Subject: Rack-carrying robot for our warehouses

Hello,

We equip goods-to-person warehouses and need a low, battery-powered robot that drives under a storage rack, lifts it and carries it to a picking station. We expect to take 3,000 a year. It should be a middle-priced product: dependable, with nothing for show.

Our racks are fixed. They are 1,050 mm square, with legs at the corners and 950 mm clear between them both ways. The flat underside is 280 mm above the floor. A full rack weighs 600 kg, with its centre of gravity within 50 mm of the middle and up to 1,100 mm above the floor. The feet must come at least 25 mm off the floor, within 3 seconds. Racks stand close together, so the robot may not stick out from under one. The aisles are 1,200 mm wide, so a rack must keep its heading while the robot turns beneath it. On its own, the robot should turn within 1.1 m.

It finds its way by code labels on the floor and under the middle of each rack, and must be able to read both while carrying. The floors are indoor concrete, with steps up to 5 mm and slopes up to 5%. We want at least 1.8 m/s on the level and 7 hours between charges, at a dock that it drives to itself. It should weigh no more than 150 kg.

People walk in the same aisles, so ISO 3691-4 applies. Staff must be able to push a stopped robot aside without the rack coming down. One person with hand tools should be able to change the battery.

The maker builds warehouse vehicles. Tooling has to pay for itself within two years' output, and final assembly is by hand, in small teams.

Regards,
Head of Equipment

## Design

**What the rack and the floor ask**

The rack weighs 600 × 9.81 = 5.9 kN. With the moving part of the lift, about 38 kg, the lift raises 6.3 kN. I set the load face at 250 mm when lowered and 310 mm when raised. That leaves 30 mm under the rack on the way in and 30 mm under its feet when carried.

The labels above and below keep the robot's centre free for two cameras. Everything else fits round them, over a ground clearance of 25 mm.

**Keeping the drive wheels on the floor, and other choices**

| Choice | Taken | Weighed | Why it loses |
|---|---|---|---|
| Chassis | two frames, hinged across the robot | one rigid frame on two wheels and four castors | at the foot of a 5% ramp the front castors, 310 ahead, rise 15.5 mm and the drive wheels hang 8 mm in the air |
| | | sprung drive wheels | the empty robot weighs 1.3 kN, so springs can press no harder; at a friction of 0.64 that pushes 0.8 kN, and a 5 mm step needs more |
| Lift | one crank, bell cranks and links | four coupled screws | 6.3 kN × 60 mm in 2 s is 190 W; at 30% efficiency, 630 W, almost all that a 670 W motor has |
| Plate bearing | large slewing ring | central pivot | it closes the view up to the rack's label |

The hinge lies 80 mm ahead of the axle. At the ramp's foot it bends by atan(15.5/230) = 3.9°, and its buffers allow 4.5°.

The lift's carrier is pinned to the main frame 170 mm behind the axle and stands on swing links on the sub-frame 245 mm ahead of it. By levers, 2.5 kN of the rack's weight lands on the drive wheels, 1.7 kN on the front castors and 1.65 kN on the rear ones. Grip therefore grows with the load.

**Sixty millimetres from one crank**

A crank of 34 mm throw rocks the rear cross shaft through a rod, and two tie links rock the front one. Four bell cranks push the lift frame up. Both ends of the stroke lie near the crank's dead centres, so the brake holds little torque there. At 3,200 rpm and 200:1, half a turn takes 1.9 s.

Four hardened 20 mm posts in self-aligning ball bushes keep the lift frame over the centre.

**Holding the rack's heading**

The 850 × 600 plate is 15 mm aluminium with a 1.5 mm rubber facing. It sits on a ring with a 316 mm bore and outside teeth. While the body turns one way, the plate turns the other. A full stop, at 1.46 + 0.2 = 1.66 m/s² with rolling resistance, with the load 50 mm off centre and 850 mm above the ring moves the resultant to 50 + 850 × 1.66/9.81 = 194 mm from the axis, outside the race's radius of 182 mm, so the ring also holds the plate down.

**What each axis needs and gets**

One size of motor serves all four axes: 48 V, 2 N m, with a holding brake and an encoder.

| Axis | Needs | Gets | Bearings and structure |
|---|---|---|---|
| Wheel, 15:1 | 5% slope plus 2% rolling: 732 kg × 9.81 × 0.07 = 503 N, or 23 N m a wheel | 26 N m rated, 80 peak | about 1.5 kN on a reducer good for 6 kN |
| Lift, 200:1 | 6.3 kN × 60 mm over half a turn: 120 N m mean, about 190 at mid-stroke, some 210 with friction | limited to 300 N m | rod force 210/0.034 = 6.2 kN, or 8.8 at the limit, of 9 kN allowed; it pulls 27.5 mm outside the output flange, so the tilting load must be checked against the reducer's data |
| Plate, 104:1 | rack of 110 kg m² at 1.3 rad/s²: 143 N m | 150 N m rated, 400 peak | at peak, 400/(4 × 0.146) = 685 N a post, on bushes good for 882 N |

**What 3,000 a year pays for**

| Pieces | Material | Process | What it asks of the shape |
|---|---|---|---|
| Main frame, sub-frame, lift frame, drive brackets | aluminium A356 | gravity die cast, machined | about 2° of draft, stock on seats; on the main and sub-frame, low ribs that feed lone bosses |
| Motor housing; shield and cap | A356; A380 | gravity die cast; pressure die cast | each bearing seat cut in one chucking with the bore or spigot that centres it |
| Lift carrier | steel S355 | laser-cut cheeks welded to tubes | bush seats cut in line after welding |
| Cranks, links, rod | S355 | laser-cut, reamed | flat outlines |
| Pins, pinion | 16MnCr5 | turned, the pinion also hobbed, case hardened, ground | plain journals on the pins |
| Wheel hub and tyre | cast iron; TPU | sand cast; moulded on | grooves and notches as keys |
| Top plate | aluminium 6061-T6 | laser-cut, routed | a flat 15 mm blank |
| Shells, deck, panels | PC-ABS, V0 grade at the rear and on the fascia | injection moulded | 3 mm walls, leaning shut-offs |
| Lift skirt, camera well | ABS | injection moulded | draft |
| Bumpers | EPDM | pressed | open underside |
| Trays, stays, bridge, guards | aluminium 5052-H32; panel stays steel S235 | laser-cut, bent | 2.5 mm sheet throughout |

A 7 mm aluminium floor over 0.5 m² weighs about 9 kg; 4 mm steel would weigh 16 kg and still need every boss welded on. Reducers, slewing ring, castors, ball bushes, battery, lidar, cameras and the motors' active parts are bought.

**Power, stopping and cables**

The battery holds 51.2 V × 20 Ah = 1,024 Wh. At an assumed mean of 140 W that is 7.3 h.

Two stop channels run through both stop buttons, both bumpers and the lidar. Either one opens the contactor and drops the brakes, with no program in the way. The brakes give 2 × 3.2 × 15/0.09 = 1,067 N, so a loaded robot slows at 1.46 m/s² and stops from 2 m/s in 1.4 m. The lidar's field is 1.8 m. Counted from the lidar, which sits 113 mm behind the rack's front edge, that leaves 0.16 s for reaction. That is too tight for lidar, relays and brakes, so the field must be lengthened; the lidar reaches 4 m.

Two side looms cross the hinge with a wave of slack. The turn motor's cable takes the lift's stroke in a free bow, and no cable enters the plate.

**Assembly and service**

The frames get their castors and are pinned together; then the drive units go in. The lift is built on the bench, lowered in whole and pinned. Electrics, covers, camera well and plate follow, most of them from above. That small teams can do this by hand isn't shown yet: the lift's weight decides whether they need a hoist, and the steps have to be timed.

For a battery change, the plate is turned across and the rear cover's four screws come out. The cover slides off to the rear, and the 11 kg pack lifts out by its handle once its plugs and two more screws are undone.

**Check against the brief**

| Target | Verdict |
|---|---|
| 600 kg | to be tested at full load; the drives' ratings above hold by calculation, but the strength and fatigue of castings, linkage and slewing ring, with a full stop included, must still be worked out |
| Load's centre 50 mm off and 1,100 mm up | not met: in a full stop the rear castors are estimated to lift from 1,200 mm at 1.46 m/s², so from 1,200 × 1.46/1.66 = 1,055 with rolling resistance, and a lifted rack's centre is at 1,130; the wheel brakes must be weaker, by a sum for this load and a test, and the longer stop adds to the lidar's field |
| Under 280 mm | met: 250 |
| Between legs 950 apart | met: 650, or 850 with the plate across |
| Inside a 1,050 rack | met: 950 long |
| Feet 25 mm up | 30 before sag; sag to be tested |
| Lift within 3 s | 1.9 s plus ramps; to be tested |
| Heading kept | met, if the body turns no faster than the plate's 60° a second; the plate turns without end |
| Turn within 1.1 m | met: 994 mm swept |
| Both labels readable | the view is open above and below; reading to be tested |
| 1.8 m/s | met: 3,200/15/60 × π × 0.18 = 2.0 |
| 5% slope | 23 of 26 N m at an assumed rolling resistance of 2%; to be tested |
| 5 mm step | to be tested: estimated push with the load centred 1,420 N of 1,780 available, but it needs a tyre friction of 0.64; a load 50 mm forward needs more of both, with a friction of at least 0.77, which TPU on concrete can't be relied on to give, so that case is likely missed: could the buyer have the steps bevelled? |
| 7 hours | not shown: 7.3 at the assumed mean drains a new pack; the mean must be worked out from a shift's runs and lifts, then tested, and the pack enlarged if that or ageing asks for it |
| Docks by itself | to be tested: the charging contacts are in the rear panel, and the robot is to back up to the dock at 0.05 m/s, not at the 0.1 now set |
| 150 kg | met: 132 |
| Pushed aside by hand | to be tested: a button frees wheels and plate while the lift stays braked, and 2% rolling asks for 144 N plus the drives' drag; it needs a live battery or a spare on its lead |
| Battery change | to be tested: hand tools are enough, but the pack's plugs face forward under the plate's edge, the upper ones about 50 mm below it, and room for the hand must be proved; if the pack is flat, the spare goes on its lead first, to free the plate, and that longer reach must be proved too |
| ISO 3691-4 | to be assessed |
| Cost and tooling payback | not costed: parts and tooling must be priced before release, the tooling against 6,000 robots |

Three weak spots bear on the standard. Down a 5% slope the brakes alone need 2.1 m from full speed, and weaker ones longer still, more than the lidar's field, so speed must be held lower there. And nothing looks to the rear: reversing is held to 0.1 m/s, and the bumper's 6 mm of travel after switching leaves under 30 ms for relays and brakes. That is too little, so it must be held to 0.05 m/s, which leaves about 100. That has to be measured. Last, a carried rack reaches 50 mm beyond the bumper, so in reverse it can touch someone first. Both controllers must bar reversing with the lift up; the robot can turn round under the rack instead.

Not yet in the model that follows:

- holding up its release: wheel brakes, lidar field, the lower speed down slopes, both limits on reversing, and the steps until the buyer has answered

design.py (build123d, millimetres) builds the pieces and their assembly, and ends with product, the parts list, where each made piece names the folder of its shop programs. Its other words: bodies: what moves as one, the first standing still; joins: how the copies of a body hold; joints: a tree, each at 0 in the pose drawn; stops: copies that meet at the end of a range; loops: pins that close a linkage; couples: gears, screws, belts and cables; rolls: how it runs on the floor; cables: drawn only; order: each copy with the way it comes from, and how far; show: about six seconds of the product at work; along: threaded on before the wire is fixed; carries: the load of its use; yearly: how many are made in a year; spec: the ratings, loads, sizes and flows of such a product; turn: leaves its place by turning; drives: what moves each axis; tools: tool points with their payload. Part 1 of 5:

FILE: design.py
"""Latent jacking AGV for 600 kg: a hinged chassis on two drive wheels, a crank lift and a turning plate.

The nose points to -y, x is the robot's left, and the origin lies on the floor between the drive wheels.
Heights are those of the lowered lift.
"""

import collections
import functools
import math

from build123d import *


SIDES = (1, -1)


def polar(r, degrees, about=(0, 0)):
    return about[0] + r * math.cos(math.radians(degrees)), about[1] + r * math.sin(math.radians(degrees))


def circle_of(r, count, first=0, about=(0, 0)):
    return [polar(r, first + 360 * k / count, about) for k in range(count)]


def left_and_right(*places):
    return [(s * x, *rest) for x, *rest in places for s in SIDES]


def corners(x, y, about=(0, 0)):
    return [(about[0] + s * x, about[1] + t * y) for t in SIDES for s in SIDES]


# ---------------------------------------------------------------- threads and shop practice
PITCH = {3: 0.5, 4: 0.7, 5: 0.8, 6: 1, 8: 1.25, 10: 1.5, 12: 1.75, 16: 2}
TAP_DRILL = {3: 2.5, 4: 3.3, 5: 4.2, 6: 5, 8: 6.8, 10: 8.5, 12: 10.2, 16: 14}
CLEAR = {3: 3.4, 4: 4.5, 5: 5.5, 6: 6.6, 8: 9, 10: 10.5}
RUN_OUT = 3  # pitches of drilled hole under a blind thread
DRAFT = 2  # gravity die castings
STOCK = 1.5  # machining stock on them
COVE = 3  # the fillet at the root of a cast rib, boss or wall
FLANK_STOCK = 1.1  # at the top of a lug, where the draft leaves least
SKIM = 0.5  # machining stock on pressure die castings
BOND = 0.012  # play a side in a seat that is bonded with retaining compound
BUSH_PRESS, BEARING_PRESS = 0.05, 0.01  # interference of a wrapped bush in H7, and of a k6 seat in its bearing
PIN_PRESS, PIN_PLAY = 0.03, 0.02  # what a pin's seat has over its size, and its journal under it
LEAD_IN, PIN_ROOT = 1, 0.8  # the chamfer of a flanged pin's seat, and the corner under its flange
EDGE_BREAK, CAST_BREAK = 0.5, 1  # the chamfers of cut and of cast edges that a hand meets
CUTTER, SMALL_CUTTER = 20, 16  # the end mills that face pads and flanks

# ---------------------------------------------------------------- covers
# An outline is (half width, half length, radius of the bowed ends, corner radius).
WALL = 3
BLEND, SMALL_BLEND = WALL / 2, 1  # radii in the mouldings' inside corners: between walls, and round screws, lips and pockets
PANEL_BLEND = 1.2  # the same behind the panels' rims
GAP = 0.5
SHUT_OFF = 4  # degrees that a face leans on which the two halves of a mould shut
SEAM = 5  # half the seam between the front and the rear covers, which move with the chassis hinge
SEAM_LIP = ((242, 295), -9, 194)  # ends, front edge and underside of the rear cover's lip, which closes the seam from below
SKIRT_Z = 56
CREASE_Z = 105
DECK_Z = 174
ROOF_Z = 212
FRONT_WALL = [(SKIRT_Z, (323, 471, 580, 148)), (CREASE_Z, (320, 470, 579, 141)), (DECK_Z, (310, 468.5, 577.5, 126))]
REAR_WALL = [(SKIRT_Z, (323, 462, 667, 130)), (CREASE_Z, (320, 459, 664, 126)), (DECK_Z, (310, 452, 657, 116))]
BROW = [(DECK_Z - 16, (340, 496, 585, 136)), (DECK_Z, (313, 425, 693, 116))]  # the slope from the front wall up to the deck
REAR_ROOF = [(DECK_Z, (309, 451, 656, 116)), (ROOF_Z - 7, (303, 442, 642, 118)), (ROOF_Z - 2, (300, 438, 638, 116)), (ROOF_Z, (294, 431, 631, 110))]
DECK = (305, 422, 690, 108)
TONGUE = (104, 458)  # width and reach of the deck's tongue round the lidar
NOSE_TOP = (58, 90)  # half widths of the raised nose, at the deck and 10 below it
NOSE_LOW = (60, 105)  # half width and height of the nose's lower edge
BAND = (107, 139)  # where the nose's flank meets the band's lower edge
UNDERCUT = (2, 7)  # depth and height of the chamfer under band and nose
WINDOW = (90, 50, 6)
WINDOW_Z = 139
FASCIA_NOSE, PANEL_BOW = 467, 576
FASCIA_HALF = 285
FASCIA_FACET = (267, 381)  # x where the end facet starts, y where it ends
CORNER_STRIP = (229, 180, 76)  # x of its front end, y of its side end, its top
STRIP_BACK = (SKIRT_Z - 8, (318.3, 467.1, 576.1, 143.3), 3.5)  # foot, outline and lean of the core behind it, on which the mould shuts
STOP_AT = (182, 102)
STOP_POCKET = [(72, 55), (52, 42)]  # mouth and floor
STOP_DEPTH = 17
STOP_HOLE = 22.5  # IEC 60947-5-1 panel hole
BUTTONS = [(x, z) for x in (-205, -177) for z in (116, 88)]
BUTTON_HOLE = 16.5
SONARS = left_and_right((124, 118))
SONAR_D = 12
LIGHT_X = (67, 229)
LIGHT_WIDTH = 17
LAMP_DROP = 16  # from the deck's top to the lamp board
TOWER = [(38, -360), (197, -218), (201, -100)]  # half of its wedge
TOWER_R = 238
ARCH_R = 117
ARCH_LIP = 98
ARCH_X = 300  # where the deck's hump ends and the arch trim starts
LIDAR_Y = -412
DECK_SCREWS = left_and_right((207, -200))
HUMP_SCREW = (254, -32, 190)
PANEL = (205, 150)  # half width and top of the rear panel
PANEL_NOSE, PANEL_RIM = 453, 8
REAR_STOP_AT = (160, 117)  # seen from behind
SCREEN_AT, SCREEN, SCREEN_HOLES = (0, 106), (96, 52), (53, 24)
CHARGER_AT, CHARGER, CHARGER_HOLES = (-160, 120), (40, 24), (26, 0)
SCREEN_SEAT, CHARGER_SEAT = 444, 419
FOOT = (57.2, 59.5)  # underside and top of the panels' feet
FRONT_FEET = left_and_right((85, -435), (216, -402))
PANEL_CUPS, PANEL_CUP, PANEL_CUP_SEAT = left_and_right((100, 70), (100, 134)), 12, 436  # the rear panel is the fuses' hatch: with these screws out, it comes straight back
POST, DECK_POST = 120, 60  # lengths of the hexagon posts under the shells, and on the hinge lugs under the deck
CUP = (9.5, 7, 6)  # outer and inner radius and depth of a screw's cup in a cover
FRONT_POSTS = left_and_right((287, -150), (287, -222), (43, -434))
REAR_POSTS = left_and_right((287, 140), (287, 245), (62, 432))
SHELL_SEAT = DECK_Z - 2 * WALL - CUP[2]
DECK_SEAT = DECK_Z - WALL - CUP[2]
BUMPER = (325, 475, 680, 120)
BUMPER_DEPTH = 25
BUMPER_Z = (27, 36.5, 46, 55.5)  # its three beads
BUMPER_END = 286
BUMPER_CHANNEL = (4, 22, 50.5)  # the two insets and the top of the safety edge's channel
EDGE_RAIL, EDGE_WALL = 7, 1.5  # the rail that takes the screws, and the wall of the hollow switch profile before it
BUMPER_SCREWS, BUMPER_LEAD, BUMPER_SCREW_Z = (-130, 0, 130), 20, 42

# ---------------------------------------------------------------- chassis
CLEARANCE = 25
FLOOR_Z = 32
SKIRT_HALF = 324
RIM = 7  # the frames' wall, at the floor
RIB, RIB_Z = 7, 54
HEAVY_RIB = 18  # the ribs that carry the load from the lift's lugs
MAIN_BEAMS, SUB_BEAM = [(-92, 16, 43), (82, 28, 56), (288, 18, 56)], (-165, 16, 56)  # y, width and top of the ribs that take it across
SUB_RIB_Y = -287
SIDE_SLAB = (176, 245, 45)  # faces and top of the main frame's side member, where it passes under a wheel's gearmotor
SLAB_POCKET = (214.5, 27, 68, 36)  # x, width, length and floor of the room in it for the motor's flange
SIDE_RIB = (232, 28)  # x and width of that member, from there to the rear castor
BOSS_R = 7
FEED_PAD = (12, 37)  # width and top of the low ribs through which a lone boss on the thin floor is fed while the casting freezes
MAIN_EDGE, SUB_EDGE = -104, -117  # where the two floors end
WHEEL_WELL_X = 275
HINGE, HINGE_R = (-80, 85), 22  # y and z, and the radius of its eyes; it lies low, so that a step's push on the castors takes little load off the drive wheels
HINGE_TRAVEL = 4.5  # the drive wheels keep the floor at the foot of a 5% ramp, and in a dip of 9
HINGE_LUG = (196, 212, 128)  # its faces and its top, on the sub-frame
HINGE_ARM, ARM_TOP = (214, 234), 122  # its faces and its top, on the main frame
LIMITER = (236, -185)  # x and y of the two buffers between which the end of the arm's horn plays
HORN_R, HORN_HOLE = 22, 28
BUFFER, BUFFER_SEAT = (16.5, 40, 8), 75  # bore, outside and thickness; the top of their pillar
BUFFER_SLEEVE, BUFFER_WASHER_T = (16, 50), 5
KEEPER = (20, 3.5)  # radius and thickness of the flange of the hinge and carrier pins
KEEPER_HOLES, PIVOT_PIN_L = [polar(15, s * 30) for s in SIDES], 33
FRONT_CASTORS = left_and_right((210, -310))
REAR_CASTORS = left_and_right((210, 325))
CASTOR_Z, CASTOR_R, CASTOR_TRAIL = 107, 40, 20
CASTOR_TREAD = (8.5, 30.5)  # the faces of a castor's wheel, from the fork's middle
CASTOR_PLATE, CASTOR_HOLES = (100, 80, 10), (40, 30)
CASTOR_PAD_R = 61
DOME = (70, 76, 115)  # inner and outer radius at the floor, top
DOME_GAP = 3.5  # the wall gives way this far round the rear domes, so that the die's blade between them is stout
CASTOR_BOSS_Z = 123
UNIT_HOLES, UNIT_Z = 40, 124  # two bosses on each dome carry an electric unit
LOW_BOSS_Z = 38
CHIMNEY = (23, 35, 60)  # radii and top of the floor camera's tube
CAMERA_HOLES_R = 29
MAIN_DRAINS, SUB_DRAINS = left_and_right((150, -10), (90, 240), (115, 365)), left_and_right((170, -135), (115, -390))
BATTERY = (250, 114, 166)
BATTERY_Y = 360  # behind the edge of the plate when that stands across, so that it lifts straight out
BATTERY_PADS, BATTERY_SCREWS = corners(90, 40, (0, BATTERY_Y)), left_and_right((150, 340))
PANEL_LUG = (28, 22, 419, 144)  # width, depth, front and top of the lugs that take the rear panel's screws

# ---------------------------------------------------------------- servo motor, one size for all four axes
# Its axis is z, the flange's face lies at 0 and the shaft points up.
MOTOR_FLANGE = (51, 6)  # radius and thickness
MOTOR_PILOT = (25, 3)
MOTOR_HOLES = circle_of(45, 4)
MOTOR_EARS, EAR_R = circle_of(44, 4, 45), 4.5
BARREL_R = 38.5
STATOR_R, STATOR_BORE_R, ROTOR_R = 35, 23.6, 23
STACK = (-46, -16)
SHIELD = (-62, -56)
SHIELD_SPIGOT = 2
FRONT_BEARING, FRONT_BEARING_Z = (15, 35, 11), -12  # 6202
REAR_BEARING, REAR_BEARING_Z = (12, 28, 8), -58  # 6001
WAVE_H = 1.4  # working height of the wave washer
BRAKE_R, BRAKE_L = 31, 28
GLAND_ANGLE, GLAND_R, GLAND_Z, GLAND_L = -22.5, 41, -91, 25
BRAKE_HOLES = circle_of(26, 3, GLAND_ANGLE + 60)
ENCODER_R, ENCODER_L = 20, 8
ENCODER_HOLES = circle_of(15.5, 2, GLAND_ANGLE + 90)
CAP_END, CAP_WALL, CAP_EAR = -106, 2.5, 5
LEAD_HOLE = (*polar(27, GLAND_ANGLE), 7)
BEARING_SEATS = [(bearing[0] + BEARING_PRESS, z) for bearing, z in ((REAR_BEARING, REAR_BEARING_Z), (FRONT_BEARING, FRONT_BEARING_Z))]
SHAFT_STEPS = [(8, -97), (10, -90), BEARING_SEATS[0], (16, -50), (17.96, STACK[0]), (20, STACK[1]), BEARING_SEATS[1], (14, 3)]  # diameter, and where it starts
SHAFT_END = 30
SHAFT_FLAT = (4.2, -90, -64)  # its distance from the axis and its ends
KEY, KEY_Z, KEY_SEAT = (5, 5, 16), 17, 4  # DIN 6885 A

# ---------------------------------------------------------------- reducers
WHEEL_RATIO, LIFT_RATIO, TURN_RATIO = 15, 200, 10
SPIGOT_R = 42.5
OUTPUT_R, OUTPUT_PILOT = 31.5, (15, 5)
OUTPUT_HOLES = circle_of(23.5, 6, 30)
LIFT_OUTPUT_R, LIFT_OUTPUT_HOLES = 34, circle_of(26, 8)
WHEEL_MOTOR_X = 215
WHEEL_FLANGE_R, WHEEL_FLANGE_HOLES = 55, circle_of(49, 6)
LIFT_MOTOR_X = -12
LIFT_FLANGE_R, LIFT_FLANGE_HOLES = 58, circle_of(52, 8, 20)
TURN_MOTOR_Z, TURN_CLOCK = 140, 190  # its gland points to the right and back, between the swing link and the front tube
MOTOR_WELL = (46, 28.5)  # radius and floor of the room under the turn motor
TURN_FLANGE = (42, 195)  # its radius and the height of its seat
TURN_SPIGOT_R, TURN_HOLES = 25, circle_of(35, 4, 45)
BRACKET_X = (242, 258, 272)  # toe of its feet, and the two faces of its wall
BRACKET_R = 58
BRACKET_FOOT = (44, 88, 42, 55)  # from y, to y, underside, top
BRACKET_SCREWS = [(x, s * 77) for x in (250, 264) for s in SIDES]
BRACKET_DOWELS = [(265, s * 58) for s in SIDES]

# ---------------------------------------------------------------- wheels
WHEEL_R = 90
TYRE_X = (279, 322.5)
CROWN = 0.5
HUB_R = 82.5
HUB_X = 320.5  # outer face of the hub
HUB_WEB = (302, 311)
HUB_RIMS = (75, 65)  # inside radii, inboard and outboard
HUB_GROOVES, HUB_GROOVE = (286, 304), (6, 1.5)  # the tyre is keyed into these and into the notches
HUB_NOTCHES, HUB_NOTCH = circle_of(HUB_R, 12, 15), (6, 11)
CAP_R, CAP_T = 84, 3.5
CAP_GROOVE_R = 66
CAP_SCREWS = [polar(71, angle) for angle in range(30, 360, 30)]
BADGE = (35, 20, 7)
BADGE_R, BADGE_T, BADGE_SUNK = 62, 2, 1
GATE_POCKET = (4, 0.7)  # radius and depth of the room in the badge's seat for the vestige of its gate

# ---------------------------------------------------------------- lift
STROKE = 60
LIFTED = 5
CHEEK_X = (104, 116)
CHEEK_TOP, CHEEK_ARCH = 184, 140
CARRIER_PIVOT = (170, 54)  # y and z, on the main frame
PIVOT_LUG = (118, 138, 20)  # its faces and its radius
KEEPER_LEAN = 30  # the carrier pins' screws lean back from the lift links
SWING_Y, SWING_Z = -245, (66, 116)  # the swing links stand on the sub-frame; the rear castors stay down with the load 260 forward
SWING_SEAT, SWING_TOES, SWING_HOLES_Y = 44, (33, 8), 25  # their feet are screwed on here; half length and height of the toes, and their screws
SHAFTS = [(-160, 100), (80, 100)]  # y and z of the two cross shafts
SHAFT_D, SHAFT_HEX, HEX_PLAY = 30, 24, 0.04
SHAFT_PLAY = 0.04  # ground to f7, as wrapped bushes to ISO 3547 ask
SHAFT_LEAD, HEX_LEAD = (1, 2.5), (2.5, 1.5)  # depth and length of the cones that lead the shaft into its bushes, and its hexagons into the bell cranks
TUBE_D, TUBE_WALL, TUBE_HALF, TUBE_LEAD = 45, 6, 149.7, 2
BELL_X = (152, 172)
HUB_OF_BELL = 24
EYE_R = 16
LIFT_ARM, TIE_ARM, ROD_ARM = (65, 0), (62, 90), (70, 55)  # length, and angle from the lifting arm
LINK_T, LINK_R = 12, 14
LINK_OFF = 1.5  # from a pin's seat to its link: half a millimetre and the bush's flange
LIFT_LINK, ROD = 110, 114
TOP_PINS = [(y + 61.5, 180) for y, _ in SHAFTS]
CRANK_AT, THROW = (215, 95), 34
CRANK_X = (117, 137)
CRANK_R = 37
CRANK_BUFFER, CRANK_BUFFER_Y, LUG_FLAT_LEAN = (16, 12, 3), 242, 15  # a crank that overruns either dead centre meets one, on the rib or on the pivot's lug
LINK_BUSH, ROD_BUSH, HINGE_BUSH, SHAFT_BUSH = (16, 18, 12, 24), (18, 20, 12, 26), (20, 23, 11.5, 30), (30, 34, 16, 42)  # bore, outside, length, flange
PIN_SINK = 1.5  # the depth of the countersink in which a pin's head lies flush
CIRCLIPS = {16: (15.2, 1, 2.2, 3.7, 1.7, 3.4, 3.3), 18: (17, 1.2, 2.4, 3.9, 2, 4, 3.6)}  # DIN 471: groove, thickness, width, lugs' height, their holes, width and gap
SHIMS, SHIM_T, LINK_PLAY = {16: 22, 18: 25}, 1, 0.2  # DIN 988, under the circlips
GUIDES = corners(81, 122)
GUIDE_SHIM = 2  # chosen in steps of 0.1, so that the blocks on the welded carrier meet the posts
GUIDE_D, GUIDE_Z = 20, 153
GUIDE_BLOCK, GUIDE_HOLES = (54, 50, 41), 20
GUIDE_POST = (60, 204)
POST_SOCKET, SOCKET_LEAD = GUIDE_D - 0.04, 0.5  # the posts are pressed in 21 deep: the sockets carry the plate's torque, the screws only the pull
COLLAR = (28, 14)  # diameter and length of the stop collars
COLLAR_PAD_T, COLLAR_WASHER_T = 5, 3  # the buffer under a guide block's housing, and the steel face that the collar meets
COLLAR_BORE, COLLAR_SEAT = 14, 5.5  # the counterbore, and what lies under it
SHAFT_WASHER_T = 3
PAD_R, PAD_T = 20, 5  # the buffers are cellular: they give the 2 that are left to the crank's dead centres with under 5 kN
SWITCH, SWITCH_HOLES = (30, 14, 7), 10
LIFT_SWITCHES = [(122, 59), (122, 111)]  # y and z on the right cheek: they see a stop collar go by, 2 away

# ---------------------------------------------------------------- turning plate
PLATE = (300, 425, 600, 100)
PLATE_TOP = 250
PLATE_T, FACING_T = 15, 1.5
PLATE_Z = PLATE_TOP - FACING_T - PLATE_T
PLATE_BORE_R = 135
PLATE_SCREWS = circle_of(195, 12, 15)
EYE_HOLES = [(220, 280), (-220, -280)]
SCREW_CAP_R = 12.5
RECESS, RECESS_Y, RECESS_DEPTH = (120, 70, 7), 322, 8
WELL_MOUTH = (176, 135, 14)
WELL_TOP = PLATE_TOP - 10
WELL_FLOOR = (64, 172.5)  # side and height
WELL_SCREWS = corners(130, 60)
WELL_CAMERA_HOLES = corners(20, 20)
RING_T, RING_BORE_R, RING_RACE_R = 22, 158, 182
RING_SEAT = PLATE_Z - RING_T - 3
RING_SCREWS = circle_of(168, 12, 15)
MODULE, RING_TEETH, PINION_TEETH, BACKLASH = 2, 208, 20, 0.1
PINION_AT = (0, -MODULE * (RING_TEETH + PINION_TEETH) / 2)
PINION_Z, PINION_W, PINION_BORE = PLATE_Z - RING_T, 17, 16
DISH = (196, 202)  # the lift frame's floor
DISH_HOLE_R, DISH_DRAINS = 88, circle_of(112, 4, 45)
GUARD_R, GUARD_TOP, LOBE_R = 221, 225, 52
DISH_BOSS_Z, POST_SCREW_Z, RING_SCREW_Z = 203, 208, 195
LIFT_SKIRT = (149, 225.5, 5.5)  # its hem, its seat and how far it stands round the lift frame; raised, the hem is still inside the covers
SKIRT_EARS = [(180, -188, -100), (198, 90, 170)]  # half width and ends of its bays for the front bell cranks and the rear links
SKIRT_NOTCH = (-22, 122, 157)  # ends and top of the step in its hem over the lift's reducer
SKIRT_SCREWS, SKIRT_GAP = left_and_right((159, -159), (166, 151)), 6  # the gap to the covers keeps fingers out, and lets the chassis hinge move
HOME_SWITCH, HOME_SEAT = (145, -70), 209.5  # radius, angle and height: the head of a shoulder screw in the plate passes 1.5 above it

# ---------------------------------------------------------------- electrics
BOARD_T = 1.6
DRIVE_BOARD, DRIVE_HOLES = (134, 66), (62, 28)
DRIVE_BOARD_Z = (89, 158)
DRIVE_PLUGS = {"power": (-42, 14), "motor": (-10, -9.5), "feedback": (-16, -25), "resistor": (49, 27), "bus in": (60.5, 10), "bus out": (60.5, -10)}
HEAT_PAD, HEAT_PAD_AT = (66, 30), (4, 16)  # between a drive's bridges and its tray
FOIL, FOIL_T = (136, 68), 0.5  # insulates the tray from the pins under a drive
CONTROL_BOARD, CONTROL_HOLES, CONTROL_AT = (170, 80), (80, 35), (0, -335, 42)
CONTROL_PLUGS = dict(zip(
    ["supply", "coil", "rear stop", "rear bumper", "lift down", "lift up", "home", "bus", "computer", "left lamp",
     "right lamp", "power", "start", "reset", "release", "right sonar", "speaker", "front bumper", "left sonar", "front stop"],
    [(x, y) for y in (33, -33) for x in (-67.5 + 15 * k for k in range(10))]), scanner=(77, 0))
LAMP_BOARD, LAMP_HOLES = (140, 16), 60
SHEET, SHEET_R = 2.5, 2.5  # bent brackets and their inside radius
TRAY_X, TRAY_Y, TRAY_L = 206, 176, 136  # the drive trays' inner face, middle and length
TRAY_FOOT, TRAY_TOP = 21, 62
TRAY_SCREWS = [(TRAY_X - 13, TRAY_Y + s * 56) for s in SIDES]
TRAY_NUTS = (258, 34)  # x and y of the two holes in its top
ROOF_POSTS, ROOF_POST = left_and_right((210, 372)), 75  # on the rear castors' domes, and their length
ROOF_SEAT = UNIT_Z + ROOF_POST
ROOF_SCREWS = left_and_right((TRAY_NUTS[0], TRAY_Y + TRAY_NUTS[1])) + ROOF_POSTS  # sunk so deep that a key runs them out under the parked plate; the cover then slides off to the rear
STANDOFF = 8
RESISTOR_AT, RESISTOR_HOLES, RESISTOR_PAD = (283, 192), 32, (42, 82)  # it lies on a milled pad, which takes its heat into the frame
RELAY_Y, RELAY_HOLES = -46, 22  # the charge relay, on the fuse block's dome
SPLASH = (103, 303, 62, 160)  # a wheel guard's half length, the reach of its ends, its lower edge and its shoulders
BRIDGE = (60, 86, 123.5)  # half widths over its legs and its feet, and its top
BRIDGE_Y, BRIDGE_TONGUE = (-420, -380), (34, -460)
BRIDGE_SCREWS = corners(76, 12, (0, -400))
LIDAR_HOLES = corners(20, 12, (0, LIDAR_Y))
OBSTACLE_CAMERA, OBSTACLE_Y = (64, 18, 29), -450
OBSTACLE_HOLES = left_and_right((22, OBSTACLE_Y))
SPEAKER_Y, SPEAKER_HOLES = -400, 38
PANEL_STAY, PANEL_STAY_HOLES = (44, 19.5, 114), (13, 16)  # width, foot and top of the stays behind the buttons and the charging connector
PANEL_STAY_AT = [(152, -403), (129.5, 393.5)]
PROP = (24, 2, 1)  # width and thickness of the fascia's rib beside the push buttons, and its gap to the stay
CLIP_T, CLIP_W = 1, 10
CABLE_D, LOOM_D, TRUNK_D = 9, 12, 25
LONG_POST, TRUNK_POST, SHORT_POST = 110, 90, 50
LOOM_SLACK = [("sub-frame", -85, -17), ("main frame", -5, 7)]  # y, and height over its clips: a side loom's wave gives the 6 that the hinge takes
FLOOR_SLACK = 12  # the floor loom arches this high between its clips on either side of the hinge
# A cable passes on the right of its clip's screw; on the lift frame, where the clip hangs, on its left.
# A riding clip and its standing one are turned toward each other, so that the cable bows between them.
Clip = collections.namedtuple("Clip", "body at heading d boss post")
CLIPS = {
    "turn riding": Clip("lift frame", (-28, -138), 115, CABLE_D, 190, SHORT_POST),
    "leads riding": Clip("lift frame", (68, -177), 150, CABLE_D, 190, SHORT_POST),
    "turn standing": Clip("main frame", (-28, 130), -115, CABLE_D, 48, LONG_POST),
    "left wheel": Clip("main frame", (150, 40), 180, CABLE_D, 48, 0),
    "right wheel": Clip("main frame", (-150, 40), 180, CABLE_D, 48, 0),
    "floor rear": Clip("main frame", (-20, 82), -90, CABLE_D, 58, 0),
    "floor middle": Clip("main frame", (34, -92), 90, CABLE_D, 52, 0),
    "floor front": Clip("sub-frame", (42, -165), 90, CABLE_D, 58, 0),
    "leads standing": Clip("sub-frame", (112, -322), -110, CABLE_D, 46, LONG_POST),
    "trunk left": Clip("main frame", (105, 288), 0, TRUNK_D, 58, TRUNK_POST),
    "trunk right": Clip("main frame", (-70, 288), 0, TRUNK_D, 58, TRUNK_POST),
    **{f"{hand} {name}": Clip(body, (s * x, y), s * heading, LOOM_D, 38, LONG_POST) for hand, s in (("left", 1), ("right", -1)) for name, body, x, y, heading in (
        ("front", "sub-frame", 140, -236, 180), ("side", "sub-frame", 275, -130, -90), ("rear", "main frame", 275, 114, -90))},
}
STAY_AT, STAY_PITCH, STAY_WIDTH = (205, -122), 20, 24  # a deck stay runs from two screws on the hinge lug to the hump's screw
STAY_ANGLE = math.degrees(math.atan2(HUMP_SCREW[0] - STAY_AT[0], HUMP_SCREW[1] - STAY_AT[1]))
STAY_REACH = math.dist(STAY_AT, HUMP_SCREW[:2])
STAY_HOLES = corners(*polar(STAY_PITCH / 2, 90 - STAY_ANGLE))
STAY_PATH = [(-16, HINGE_LUG[2]), (STAY_REACH - 40, HINGE_LUG[2]), (STAY_REACH - 13, HUMP_SCREW[2] - SHEET), (STAY_REACH + 10, HUMP_SCREW[2] - SHEET)]  # its underside, along it and up; it rises outside the lift's skirt

LOW = (Align.CENTER, Align.CENTER, Align.MIN)
HIGH = (Align.CENTER, Align.CENTER, Align.MAX)
UP, DOWN = (0, 0, 1), (0, 0, -1)


# ================================================================ shapes that many pieces share
def plan(outline, inset=0):
    """The body's outline from above: straight sides, bowed ends and round corners."""
    half, nose, bow, corner = (size - inset for size in outline)
    rise = math.sqrt((bow - corner) ** 2 - (half - corner) ** 2)
    side, grow = nose - bow + rise, bow / (bow - corner)
    x, y = (half - corner) * grow, nose - bow + rise * grow
    with BuildSketch() as sketch:
        with BuildLine():
            for s in SIDES:
                Line((s * half, -s * side), (s * half, s * side))
                RadiusArc((s * half, s * side), (s * x, s * y), -corner)
                ThreePointArc((s * x, s * y), (0, s * nose), (-s * x, s * y))
                RadiusArc((-s * x, s * y), (-s * half, s * side), -corner)
        make_face()
    return sketch.sketch


def hull(rows, inset=0, below=0, above=0):
    """A solid through outlines at several heights; its walls may run on below and above them."""

    def beyond(end, inner, by):
        share = by / abs(end[0] - inner[0])
        return end[0] + share * (end[0] - inner[0]), tuple(a + share * (a - b) for a, b in zip(end[1], inner[1]))

    rows = [beyond(rows[0], rows[1], below), *rows[1:-1], beyond(rows[-1], rows[-2], above)]
    with BuildPart() as body:
        loft([Pos(0, 0, z) * plan(outline, inset).face() for z, outline in rows], ruled=True)
    return body.part


def block(x, y, z):
    """A box between two values on each axis."""
    return Solid.make_box(abs(x[1] - x[0]), abs(y[1] - y[0]), abs(z[1] - z[0]), Plane((min(x), min(y), min(z))))


def prism(sketch, start, end, plane=Plane.XY, draft=0):
    """A sketch drawn out from one offset of a plane to another, narrowing by the draft."""
    with BuildPart() as body:
        extrude(plane.offset(start) * sketch, amount=abs(end - start), dir=plane.z_dir * math.copysign(1, end - start), taper=draft)
    return body.part


def peg(at, r, start, end, draft=0, plane=Plane.XY):
    """A round boss or hole of radius r at its start, narrowing by the draft."""
    base, length = Plane(plane.from_local_coords((*at, start)), plane.x_dir, plane.z_dir * math.copysign(1, end - start)), abs(end - start)
    return Solid.make_cone(r, r - length * math.tan(math.radians(draft)), length, base) if draft else Solid.make_cylinder(r, length, base)


def outline(points, radius=0):
    """A polygon, with its corners rounded."""
    with BuildSketch() as sketch:
        with BuildLine():
            Polyline(*points, close=True)
        make_face()
        if radius:
            fillet(sketch.vertices(), radius)
    return sketch.sketch


def both_sides(points):
    """The corners of a symmetric polygon, from those of its +x half."""
    return [*points, *((-x, y) for x, y in reversed(points))]


def rounded(width, height, radius, at=(0, 0)):
    with BuildSketch() as sketch:
        with Locations(at):
            RectangleRounded(width, height, radius)
    return sketch.sketch


def slot(a, b, width):
    """A round-ended strip from a to b."""
    with BuildSketch() as sketch:
        SlotCenterPoint(((a[0] + b[0]) / 2, (a[1] + b[1]) / 2), b, width)
    return sketch.sketch


def lever(*eyes):
    """The outline that a taut band takes round circles (centre, radius), given anticlockwise."""
    ways = []
    for (a, ra), (b, rb) in zip(eyes, eyes[1:] + eyes[:1]):
        ways.append(math.degrees(math.atan2(b[1] - a[1], b[0] - a[0]) - math.acos((ra - rb) / math.dist(a, b))))
    with BuildSketch() as sketch:
        with BuildLine():
            for k, (centre, r) in enumerate(eyes):
                after, after_r = eyes[(k + 1) % len(eyes)]
                CenterArc(centre, r, ways[k - 1], (ways[k] - ways[k - 1]) % 360)
                Line(polar(r, ways[k], centre), polar(after_r, ways[k], after))
        make_face()
    return sketch.sketch


def turned(points, about=(0, 0)):
    """A solid of revolution about an upright axis, from its (radius, height) corners."""
    with BuildPart() as body:
        with BuildSketch(Plane.XZ):
            add(outline(points))
        revolve(axis=Axis.Z)
    return body.part.moved(Pos(*about)) if any(about) else body.part


def shell(outside, room):
    """A moulding: what lies between its outer body and the room that the mould's core leaves."""
    with BuildPart() as piece:
        add(outside)
        add(room, mode=Mode.SUBTRACT)
    return piece.part


def creases(body, least=15):
    """The edges at which two faces of a body meet at an angle of so many degrees or more."""
    normals = collections.defaultdict(list)
    for face in body.faces():
        for edge in face.edges():
            normals[edge].append(face.normal_at(edge @ 0.5))
    return ShapeList(edge for edge, ways in normals.items() if ways[0].get_angle(ways[-1]) > least)


def common(*solids):
    """What lies in all of the solids."""
    with BuildPart() as body:
        add(solids[0])
        for other in solids[1:]:
            add(other, mode=Mode.INTERSECT)
    return body.part


def mirrored(part):
    with BuildPart() as other:
        add(part.mirror(Plane.YZ))
    return other.part


def on_bow(at, nose=FASCIA_NOSE, bow=PANEL_BOW):
    """The plane that touches a bowed front at x and z; its normal points out."""
    lean = math.asin(at[0] / bow)
    return Plane((at[0], bow * (1 - math.cos(lean)) - nose, at[1]), x_dir=(math.cos(lean), math.sin(lean), 0), z_dir=(math.sin(lean), -math.cos(lean), 0))


def arch(r, x):
    """A cylinder about the axle, between two x."""
    return peg((0, WHEEL_R), r, *x, plane=Plane.YZ)


def cup_outside(at, top, seat):
    return peg(at, CUP[0], top, seat, 3)


def cup_inside(at, top, seat):
    """The hollow of a screw's cup, and its M5 hole."""
    with BuildPart() as hollow:
        add(peg(at, CUP[1], top, seat + WALL, 3))
        fillet(hollow.faces().sort_by(Axis.Z)[0].edges(), SMALL_BLEND)
        add(peg(at, 2.9, seat + WALL + 1, seat - 1, 1))
    return hollow.part


def roots(face):
    """The edges at which cups, pockets or other walls stand on a face."""
    return [edge for wire in face.inner_wires() for edge in wire.edges()]


# A pattern of holes: "drill", "ream", "tap" (blind) or "tap through"; its places lie on the face where the drill starts, and lead is the chamfer there.
Holes = collections.namedtuple("Holes", "kind d depth places way pitch lead", defaults=[DOWN, None, 0])


def from_behind(holes, lead=None):
    """The same through holes, from their far ends."""
    way = Vector(holes.way)
    return holes._replace(places=[tuple(Vector(at) + way * holes.depth) for at in holes.places], way=tuple(-way), lead=lead or holes.lead)


def bush_seats(bush, depth, places, way=DOWN):
    """H7 bores, with the chamfer that clears the bend under a bush's flange."""
    return Holes("ream", bush[1], depth, places, way, lead=(bush[1] - bush[0]) / 2)


def pin_seats(d, places, way=DOWN):
    """H7 bores, countersunk for the heads of pressed pins."""
    return Holes("ream", d, BELL_T, places, way, lead=PIN_SINK)


def at_height(places, z):
    return [(x, y, z) for x, y in places]


def at_side(places, x):
    return [(x, y, z) for y, z in places]


def drill(*patterns):
    """Cuts patterns of holes in the piece that is being built."""
    for holes in patterns:
        with Locations(*[Plane(at, z_dir=-Vector(holes.way)).offset(GAP) for at in holes.places]):
            Cylinder(holes.d / 2, holes.depth + GAP, align=HIGH, mode=Mode.SUBTRACT)
            if holes.kind == "tap":
                Cylinder(TAP_DRILL[holes.d] / 2, holes.depth + GAP + RUN_OUT * PITCH[holes.d], align=HIGH, mode=Mode.SUBTRACT)
            if holes.lead:
                Cone(holes.d / 2 - GAP, holes.d / 2 + holes.lead + GAP, holes.lead + 2 * GAP, align=HIGH, mode=Mode.SUBTRACT)


def facing(origin, way, across=None):
    """The place of a piece whose z points that way, and whose x points across."""
    return Location(Plane(origin, x_dir=across, z_dir=way))


# ================================================================ covers
def fascia_corners(inset=0):
    """The upper edge of the fascia's +x half, seen from the front."""
    return [(FASCIA_HALF - inset, BAND[1] - inset), (BAND[0] + inset / 3, BAND[1] - inset), (NOSE_LOW[0] + inset / 3, NOSE_LOW[1] - inset)]


def fascia_opening():
    return outline(both_sides([(FASCIA_HALF + 2, SKIRT_Z - 20), *fascia_corners()]), 4.5)


def corner_notch():
    """The front shell's notch for the corner strips, seen from the side."""
    _, end, top = CORNER_STRIP
    return outline([(-500, top), (-500, top - 40), (1.5 - end, top - 40), (-end, top)])


def under_chamfer():
    """What the chamfer under the band and the nose takes off the front shell."""
    _, nose, bow, _ = FRONT_WALL[1][1]
    centre, (deep, high) = (0, bow - nose), UNDERCUT

    def above(z, r):
        return turned([(r - 30, z - high), (r - 2 * deep, z - high), (r + 3 * deep, z + 3 * high), (r + 3 * deep, DECK_Z), (r - 30, DECK_Z)], centre)

    with BuildPart() as nose_face:
        add(above(NOSE_LOW[1], bow - 0.2))
        for s in SIDES:
            low, top = (on_bow((s * x, z), nose - deep - 0.3, bow).origin for x, z in (NOSE_LOW, BAND))
            up = Vector(-s * high * 0.6, -deep, high * 0.8)
            split(bisect_by=Plane(low, z_dir=(top - low).cross(up) * -s), keep=Keep.TOP)
    with BuildPart() as waste:
        add(turned([(bow - deep - 0.7, CREASE_Z - 9), (bow + 3, CREASE_Z - 9), (bow + 3, BAND[1] + 2 * high), (bow - deep - 0.7, BAND[1] + 2 * high)], centre))
        add(block((-FASCIA_HALF + 7, FASCIA_HALF - 7), (-500, -300), (0, DECK_Z)), mode=Mode.INTERSECT)
        add(above(BAND[1], bow - 0.8), mode=Mode.SUBTRACT)
        add(nose_face.part, mode=Mode.SUBTRACT)
    return waste.part


def deck_opening(inset=0):
    with BuildSketch() as sketch:
        add(plan(DECK, inset))
        add(rounded(TONGUE[0] - 2 * inset, 120 - 2 * inset, 5 - inset, (0, 60 - TONGUE[1])))
    return sketch.sketch


def front_body(inset=0, below=0):
    """The front shell's body: leaning walls, a sloping brow and the raised nose."""
    top = DECK_Z - inset
    flank = (NOSE_TOP[1] - NOSE_TOP[0]) / 10
    with BuildPart() as roof:
        add(hull([(z - 1.1 * inset, edge) for z, edge in BROW], above=2))
        add(block((-400, 400), (-520, 520), (0, BROW[0][0] - 1.1 * inset)))
        add(prism(outline(both_sides([(NOSE_TOP[0] + 16 * flank, top - 16), (NOSE_TOP[0] - flank, top + 1)])), 380, 500, Plane.XZ))
    with BuildPart() as body:
        add(hull(FRONT_WALL, inset, below, -inset))
        add(roof.part, mode=Mode.INTERSECT)
    return body.part


def shell_tab(at):
    """The tongue under a shell's rim that carries a screw's cup, from the cup out to the wall."""
    way = 0 if abs(at[0]) > 250 else 90
    reach = Vector(math.copysign(20, at[0]), 0) if way == 0 else Vector(0, math.copysign(20, at[1]))
    with BuildSketch() as sketch:
        with Locations(Vector(at) + reach):
            SlotCenterToCenter(40, 2 * CUP[0] + 3, rotation=way)
    return prism(sketch.sketch, DECK_Z - 2 * WALL, DECK_Z - WALL + 0.5)


def screw_seats(posts):
    """What a shell's tabs and cups take out of its room."""
    seats = []
    for at in posts:
        with BuildPart() as seat:
            add([shell_tab(at), cup_outside(at, DECK_Z - WALL - 1, SHELL_SEAT)])
            fillet(roots(seat.faces().filter_by(Plane.XY).sort_by(Axis.Z)[1]), SMALL_BLEND)
        seats.append(seat.part)
    return seats


@functools.cache
def front_shell_form():
    with BuildPart() as outside:
        add(front_body())
        add(prism(fascia_opening(), 340, 500, Plane.XZ), mode=Mode.SUBTRACT)
        add(under_chamfer(), mode=Mode.SUBTRACT)
        add(prism(rounded(*WINDOW, (0, WINDOW_Z)), 460, 500, Plane.XZ), mode=Mode.SUBTRACT)
        add(prism(corner_notch(), -400, 400, Plane.YZ), mode=Mode.SUBTRACT)
        add(arch(ARCH_R, (-400, 400)), mode=Mode.SUBTRACT)
        add(block((-400, 400), (-70, 600), (0, 300)), mode=Mode.SUBTRACT)
        add(prism(deck_opening(), DECK_Z - WALL - 0.7, DECK_Z + 1), mode=Mode.SUBTRACT)
        add([cup_inside(at, DECK_Z - 1, SHELL_SEAT) for at in FRONT_POSTS], mode=Mode.SUBTRACT)
    with BuildPart() as room:
        add(front_body(WALL, 20))
        add(block((-400, 400), (-20, 600), (0, 300)), mode=Mode.SUBTRACT)
        fillet(creases(room, 3).filter_by_position(Axis.Z, BROW[0][0] - WALL, DECK_Z).filter_by_position(Axis.Y, -600, -70), BLEND)
        add(screw_seats(FRONT_POSTS), mode=Mode.SUBTRACT)
    return outside.part, room.part


def make_front_shell():
    return shell(*front_shell_form())


def panel_opening():
    return outline(both_sides([(PANEL[0] + 2, SKIRT_Z - 20), PANEL]), 4.5)


@functools.cache
def rear_shell_form():
    with BuildPart() as outside:
        add(hull(REAR_WALL))
        add(prism(panel_opening(), -380, -500, Plane.XZ), mode=Mode.SUBTRACT)
        add(arch(ARCH_R, (-400, 400)), mode=Mode.SUBTRACT)
        add(block((-400, 400), (-600, 70), (0, 300)), mode=Mode.SUBTRACT)
        add(prism(plan(REAR_WALL[-1][1], 8), DECK_Z - WALL - 0.1, DECK_Z + 1), mode=Mode.SUBTRACT)
        add([cup_inside(at, DECK_Z - 1, SHELL_SEAT) for at in REAR_POSTS], mode=Mode.SUBTRACT)
    with BuildPart() as room:
        add(hull(REAR_WALL, WALL, 20, -WALL))
        add(screw_seats(REAR_POSTS), mode=Mode.SUBTRACT)
    return outside.part, room.part


def make_rear_shell():
    return shell(*rear_shell_form())


def skirt_plan(grow=0):
    """The lift's skirt at its hem: a drum, the pinion's lobe and the bays."""
    out = LIFT_SKIRT[2] + grow
    with BuildSketch() as drum:
        Circle(GUARD_R + out)
    return [drum.sketch, slot(PINION_AT, (0, 0), 2 * (LOBE_R + out)), *[rounded(2 * (half + grow), rear - front + 2 * grow, 14 + grow, (0, (front + rear) / 2)) for half, front, rear in SKIRT_EARS]]


def lift_opening():
    """The hole in tower and roof through which the lift's skirt rises."""
    with BuildSketch() as sketch:
        add(skirt_plan(SKIRT_GAP))
    return sketch.sketch


def tower(inset, low):
    """The wedge and the drum of the front deck's tower, leaning in by 2 degrees."""
    grow = (DECK_Z - low) * math.tan(math.radians(2)) - inset
    with BuildSketch() as wedge:
        add(outline(both_sides([*TOWER, (TOWER[-1][0], 20)])))
        fillet(wedge.vertices().group_by(Axis.Y)[0], 30)
        fillet(wedge.vertices().filter_by_position(Axis.Y, TOWER[1][1] - 1, TOWER[1][1] + 1), 10)
        offset(amount=grow, kind=Kind.INTERSECTION)
    with BuildPart() as body:
        add(prism(wedge.sketch, low, ROOF_Z - inset, draft=2))
        add(common(peg((0, 0), TOWER_R + grow, low, ROOF_Z - inset, 2), block((-300, 300), (-135, 20), (0, 300))))
        fillet(creases(body).filter_by_position(Axis.Z, low + 1, ROOF_Z - WALL - 1).filter_by_position(Axis.Y, -135, 0), 2 * BLEND + inset)
        if inset:
            fillet(body.faces().sort_by(Axis.Z)[-1].edges(), BLEND)
    return body.part


LIGHT_R = DECK[2] - GAP - LIGHT_WIDTH / 2
LIGHT_ANGLES = [math.degrees(math.asin(x / DECK[2])) for x in LIGHT_X]
LIGHTS = [Pos(0, DECK[2] - DECK[1]) * Rot(0, 0, s * sum(LIGHT_ANGLES) / 2) * Pos(0, -LIGHT_R, DECK_Z) for s in SIDES]
LAMP_Y = LIGHT_R - math.sqrt(LIGHT_R**2 - LAMP_HOLES**2)


def light_band(front, back, ends=0):
    """A band that follows a light strip, so far before and behind its middle line."""
    half = (LIGHT_ANGLES[1] - LIGHT_ANGLES[0]) / 2 + math.degrees(ends / LIGHT_R)
    centre, radii = (0, LIGHT_R), (LIGHT_R + front, LIGHT_R - back)
    with BuildSketch() as sketch:
        with BuildLine():
            for r in radii:
                CenterArc(centre, r, -90 - half, 2 * half)
            for s in SIDES:
                Line(*[polar(r, s * half - 90, centre) for r in radii])
        make_face()
    return sketch.sketch


@functools.cache
def front_deck_form():
    under = DECK_Z - WALL
    hump_screws = left_and_right(HUMP_SCREW[:2])
    with BuildPart() as outside:
        add(prism(deck_opening(GAP), under, DECK_Z))
        add(tower(0, under + 1))
        add(common(arch(ARCH_R, (-ARCH_X + GAP, ARCH_X - GAP)), block((-400, 400), (-200, 20), (under + 1, 300))))
        add(block((-400, 400), (-SEAM, 600), (0, 300)), mode=Mode.SUBTRACT)
        feet = creases(outside).filter_by_position(Axis.Z, DECK_Z - 0.1, ROOF_Z - 1).filter_by_position(Axis.X, -ARCH_X + 9, ARCH_X - 9).filter_by_position(Axis.Y, TOWER[0][1] - 1, -2 * SEAM)
        fillet(feet, BLEND)  # where tower and humps rise from the deck
        add([cup_outside(at, under + 1, DECK_SEAT) for at in DECK_SCREWS])
        fillet(roots(outside.faces().filter_by(Plane.XY).group_by(Axis.Z)[1].sort_by(SortBy.AREA)[-1]), SMALL_BLEND)
        add([arch(ARCH_R + GAP, (s * (ARCH_X - GAP), s * 400)) for s in SIDES], mode=Mode.SUBTRACT)
        add(prism(lift_opening(), ROOF_Z - WALL - 0.5, ROOF_Z + 1), mode=Mode.SUBTRACT)
        add([prism(light_band(LIGHT_WIDTH, LIGHT_WIDTH / 2 + 0.2, 0.2), -WALL - 1, 1).moved(at) for at in LIGHTS], mode=Mode.SUBTRACT)
        add(prism(rounded(TONGUE[0] - 10, 82, 4, (0, LIDAR_Y)), DECK_Z + 1, DECK_Z - 0.8, draft=20), mode=Mode.SUBTRACT)  # the lidar's seat
        add(turned([(0, under - 1), (31, under - 1), (31, under + 1), (37, DECK_Z), (0, DECK_Z)], (0, LIDAR_Y)), mode=Mode.SUBTRACT)
        add([cup_inside(at, DECK_Z + 1, DECK_SEAT) for at in DECK_SCREWS], mode=Mode.SUBTRACT)
        add([cup_inside(at, ROOF_Z, HUMP_SCREW[2]) for at in hump_screws], mode=Mode.SUBTRACT)
    with BuildPart() as room:
        add(tower(WALL, under - 5))
        add(common(arch(ARCH_R - WALL, (-330, 330)), block((-400, 400), (-200, 0), (under - 5, 300))))
        add([peg(at, CUP[0] - 0.6, HUMP_SCREW[2], ROOF_Z, -3) for at in hump_screws], mode=Mode.SUBTRACT)
        fillet([edge for face in room.faces().filter_by(GeomType.CYLINDER) for edge in roots(face)], SMALL_BLEND)
    return outside.part, room.part


def make_front_deck():
    return shell(*front_deck_form())

def across_lips(side_view):
    """A side view drawn out between the ends of the seam's two lips, which lean as the mould's shut-offs must."""
    (inner, outer), _, under = SEAM_LIP
    spread = (ROOF_Z - under) * math.tan(math.radians(SHUT_OFF))
    end_views = [outline([(s * inner, under), (s * outer, under), (s * (outer + spread), ROOF_Z), (s * (inner - spread), ROOF_Z)][::s]) for s in SIDES]
    return [common(prism(side_view, -400, 400, Plane.YZ), prism(view, -20, 20, Plane.XZ)) for view in end_views]


def seam_lips():
    _, front, under = SEAM_LIP
    roof, over = ROOF_Z - WALL + 0.1, under + WALL - GAP
    with BuildSketch() as side_view:
        add(outline([(SEAM, roof + 1), (SEAM - 0.2, over), (front, over), (front, under), (SEAM + 2.2, under), (SEAM + 2.6, roof), (SEAM + 5, roof), (SEAM + 5, roof + 1)]))
        fillet([side_view.vertices().sort_by_distance(at)[0] for at in ((SEAM, over), (SEAM + 2.6, roof))], SMALL_BLEND)
        fillet(side_view.vertices().sort_by_distance((SEAM + 2.2, under))[0], WALL)
    return across_lips(side_view.sketch)


@functools.cache
def rear_cover_form():
    with BuildPart() as outside:
        add(hull(REAR_ROOF))
        add(block((-400, 400), (-600, SEAM), (0, 300)), mode=Mode.SUBTRACT)
        add(arch(ARCH_R + GAP, (-400, 400)), mode=Mode.SUBTRACT)
        add(prism(lift_opening(), ROOF_Z - WALL - 0.5, ROOF_Z + 1), mode=Mode.SUBTRACT)
        add([cup_inside(at, ROOF_Z + 1, ROOF_SEAT) for at in ROOF_SCREWS], mode=Mode.SUBTRACT)
        add(seam_lips())
    with BuildPart() as room:
        add(hull([(z - drop, tuple(size - inset for size in edge)) for (z, edge), drop, inset in zip(REAR_ROOF, (0, 1, 2.5, WALL), (WALL, WALL, 2, 0.5))], below=10))
        fillet(creases(room, 10).filter_by_position(Axis.Z, DECK_Z, ROOF_Z), WALL)
        add([cup_outside(at, ROOF_Z - 1, ROOF_SEAT) for at in ROOF_SCREWS], mode=Mode.SUBTRACT)
        fillet(roots(room.faces().sort_by(Axis.Z)[-1]), SMALL_BLEND)
        add(seam_lips(), mode=Mode.SUBTRACT)
    return outside.part, room.part


def make_rear_cover():
    return shell(*rear_cover_form())


def bowed(nose, inset=0):
    """All that lies behind a panel's bowed face."""
    return peg((0, PANEL_BOW - nose), PANEL_BOW - inset, 0, 300)


def stop_pocket(place, grow=0):
    """The pocket that guards a stop button."""
    (wide, high), (floor_wide, floor_high) = STOP_POCKET
    sections = []
    for depth, share in ((-0.2 * STOP_DEPTH, -0.2), (STOP_DEPTH + grow, 1)):
        with BuildSketch(place.offset(-depth)) as section:
            SlotOverall(wide + share * (floor_wide - wide) + 2 * grow, high + share * (floor_high - high) + 2 * grow)
        sections.append(section.sketch.face())
    with BuildPart() as pocket:
        loft(sections)
        fillet(pocket.faces().sort_by(Axis(place.origin, place.z_dir))[0].edges(), SMALL_BLEND + grow / 2)
    return pocket.part


def panel_feet(places):
    """The slotted tongues by which the fascia is screwed to its frame."""
    low, top = FOOT
    with BuildPart() as feet:
        for x, y in places:
            with BuildSketch() as tongue:
                add(outline(both_sides([(11, -28), (6.8, -7), (6.6, 6)]), 1.5))
                add(outline(both_sides([(2.8, -3), (3.1, 12)]), 2.5), mode=Mode.SUBTRACT)
            side_view = outline([(8, low), (8, top), (-5, top), (-30, top + 0.3), (-30, low - 0.27), (-7, low)])  # flat at the seat, drafted beyond
            with Locations((x, y)):
                add(common(prism(tongue.sketch, low - 1, top + 1), prism(side_view, -12, 12, Plane.YZ)))
    return feet.part


def panel_form(face, nose, feet, pockets, behind, ribs=()):
    """A bowed panel with a rim, feet, pockets and ribs. face(inset) gives its body, and behind is what its rim stops at."""
    with BuildPart() as outside:
        add(face(0))
        add(behind, mode=Mode.SUBTRACT)
        if feet:
            add(common(panel_feet(feet), bowed(nose, 1)))
        backs = [*[pocket(WALL) for pocket in pockets], *ribs]
        add([common(back, bowed(nose, 1)) for back in backs])
        add([pocket(0) for pocket in pockets], mode=Mode.SUBTRACT)
    with BuildPart() as round_pockets:
        add(bowed(nose, WALL - 0.1))
        add([pocket(WALL) for pocket in pockets], mode=Mode.SUBTRACT)
        fillet(roots(round_pockets.faces().filter_by(GeomType.CYLINDER).sort_by(SortBy.AREA)[-1]), BLEND)
    with BuildPart() as room:
        add(face(WALL))
        back = room.faces().sort_by(Axis.Y)[-1].edges()
        fillet([edge for edge in creases(room) if edge not in back], PANEL_BLEND)
        add(round_pockets.part, mode=Mode.INTERSECT)
        if ribs:
            add(ribs, mode=Mode.SUBTRACT)
    return outside.part, room.part


def fascia_face(inset):
    edge, notch, low = inset + GAP, CORNER_STRIP[0] - GAP - inset, SKIRT_Z + inset
    shape = outline(both_sides([(notch, low), (notch, CORNER_STRIP[2] + edge), (FASCIA_HALF - edge, CORNER_STRIP[2] + edge), *fascia_corners(edge)]), 4 - inset / 2)
    start = on_bow((FASCIA_FACET[0], 0)).origin
    way = Vector(FASCIA_HALF, -FASCIA_FACET[1], 0) - start
    facet = [start + way * share + Vector(-way.Y, way.X).normalized() * inset for share in (-8, 2)]
    with BuildPart() as body:
        add(prism(shape, 362, 472, Plane.XZ, 0.6))
        add(bowed(FASCIA_NOSE, inset), mode=Mode.INTERSECT)
        add(prism(outline(both_sides([(p.X, p.Y) for p in facet] + [(facet[1].X, -300)])), 0, 300), mode=Mode.INTERSECT)
    return body.part


FRONT_STOP = on_bow(STOP_AT)
REAR_STOP = on_bow(REAR_STOP_AT, PANEL_NOSE)


def panel_hole(place, d):
    return Holes("drill", d, WALL + 2, [place.origin], -place.z_dir)


FASCIA_HOLES = [panel_hole(FRONT_STOP.offset(-STOP_DEPTH), STOP_HOLE), *[panel_hole(on_bow(at), BUTTON_HOLE) for at in BUTTONS], *[panel_hole(on_bow(at), SONAR_D) for at in SONARS]]
REAR_PANEL_HOLES = [panel_hole(REAR_STOP.offset(-STOP_DEPTH), STOP_HOLE)]


@functools.cache
def fascia_form():
    (x, y), (width, thick, gap) = PANEL_STAY_AT[0], PROP
    prop = prism(rounded(width, thick, 0.6, (-x, STOP_AT[1])), 448, PANEL_STAY[0] / 2 + gap - y, Plane.XZ, 0.6)
    return panel_form(fascia_face, FASCIA_NOSE, FRONT_FEET, [functools.partial(stop_pocket, FRONT_STOP)], prism(plan(FRONT_WALL[0][1], 13), 0, 300), [prop])


def make_fascia():
    with BuildPart() as fascia:
        add(shell(*fascia_form()))
        drill(*FASCIA_HOLES)
    return fascia.part


def rear_panel_face(inset):
    half, top = (size - GAP - inset for size in PANEL)
    with BuildPart() as body:
        add(prism(outline(both_sides([(half, SKIRT_Z + inset), (half, top)]), 4 - inset / 2), 380, 470, Plane.XZ, 0.6))
        add(bowed(PANEL_NOSE, inset), mode=Mode.INTERSECT)
    return body.part


def flat_pocket(at, size, seat, grow):
    """A pocket whose floor is square to the robot, for the screen, the charging connector or a screw."""
    with BuildPart() as pocket:
        add(prism(rounded(size[0] + 2 * grow, size[1] + 2 * grow, 5 + grow, at), seat - grow, 460, Plane.XZ, -3))
        fillet(pocket.faces().sort_by(Axis.Y)[-1].edges(), SMALL_BLEND + grow / 2)
    return pocket.part


REAR_POCKETS = [functools.partial(stop_pocket, REAR_STOP), functools.partial(flat_pocket, SCREEN_AT, (120, 66), SCREEN_SEAT), functools.partial(flat_pocket, CHARGER_AT, (68, 34), CHARGER_SEAT),
                *[functools.partial(flat_pocket, at, (PANEL_CUP, PANEL_CUP), PANEL_CUP_SEAT) for at in PANEL_CUPS]]


@functools.cache
def rear_panel_form():  # drawn as if it faced forward
    body, room = panel_form(rear_panel_face, PANEL_NOSE, (), REAR_POCKETS, bowed(PANEL_NOSE, PANEL_RIM))
    with BuildPart() as outside:
        add(body)
        add([peg(at, 2.9, PANEL_CUP_SEAT + 1, PANEL_CUP_SEAT - WALL - 1, 1, Plane.XZ) for at in PANEL_CUPS], mode=Mode.SUBTRACT)
        for at, size, holes, seat in ((SCREEN_AT, SCREEN, SCREEN_HOLES, SCREEN_SEAT), (CHARGER_AT, CHARGER, CHARGER_HOLES, CHARGER_SEAT)):
            with BuildSketch(Plane.XZ.offset(seat + 1)):
                add(rounded(*size, 2, at))
                with Locations(*set(corners(*holes, at))):
                    Circle(CLEAR[4] / 2)
            extrude(amount=-WALL - 2, mode=Mode.SUBTRACT)
    return outside.part, room


def make_rear_panel():
    with BuildPart() as panel:
        add(shell(*rear_panel_form()))
        drill(*REAR_PANEL_HOLES)
    return panel.part


@functools.cache
def sensor_window_form():
    def pane(grow, inset):
        return common(prism(rounded(WINDOW[0] + 2 * grow, WINDOW[1] + 2 * grow, WINDOW[2] + grow, (0, WINDOW_Z)), 445, 500, Plane.XZ), hull(FRONT_WALL[1:], inset))

    with BuildPart() as outside:
        add(pane(-0.2, 0))
        add(pane(4, WALL + 0.05))  # the flange that is bonded behind the shell
        add(hull(FRONT_WALL[1:], WALL + 2), mode=Mode.SUBTRACT)
    return outside.part, pane(-2.5, 2.5)


def make_sensor_window():
    return shell(*sensor_window_form())


def make_light_strip():
    with BuildPart() as strip:
        add(prism(light_band(LIGHT_WIDTH / 2, LIGHT_WIDTH / 2), -WALL, 0))
        add(prism(light_band(1.5 - LIGHT_WIDTH / 2, LIGHT_WIDTH / 2 + 8, -1), -WALL - 2, -WALL))  # bonded under the deck
        add([peg((s * LAMP_HOLES, LAMP_Y), 3.2, -WALL, -LAMP_DROP, 1) for s in SIDES])
        add(peg((0, LAMP_Y - 5), 1.8, -WALL, -LAMP_DROP, 1))  # backs the board where its plug is pushed in
        add([peg((s * LAMP_HOLES, LAMP_Y), 1.2, -LAMP_DROP, 10 - LAMP_DROP, 0.5) for s in SIDES], mode=Mode.SUBTRACT)
    return strip.part


@functools.cache
def corner_strip_form():
    (front, end, top), (foot, back, lean) = CORNER_STRIP, STRIP_BACK
    with BuildPart() as outside:
        add(hull(FRONT_WALL[:2], 2))
        add(prism(outline([(front, -500), (400, -500), (400, -end - GAP), (front, -end - GAP)]), SKIRT_Z, top - GAP, draft=1), mode=Mode.INTERSECT)
        add(common(hull(FRONT_WALL[:2], WALL + 0.05), prism(rounded(150, 160, 2, (325, -end - 84)), top - 2, top + 10, draft=2)))  # bonded behind the shell
    return outside.part, prism(plan(back), foot, CREASE_Z, draft=lean)


def make_left_corner_strip():
    return shell(*corner_strip_form())


def make_right_corner_strip():
    return mirrored(make_left_corner_strip())


def behind_side(inset, ledge=False):
    """All that lies inboard of the left side wall; with a ledge, it ends at the hump above the deck."""
    (low, (a, *_)), (mid, (b, *_)), (top, (c, *_)) = FRONT_WALL
    upper = [(c + 1 - inset, top - 7), (ARCH_X, top - WALL), (ARCH_X, 250)] if ledge else [(c - inset, top)]
    return prism(outline([(250, low - 49), (2 * a - b - inset, low - 49), (b - inset, mid), *upper, (250, upper[-1][1])]), -200, 200, Plane.XZ)
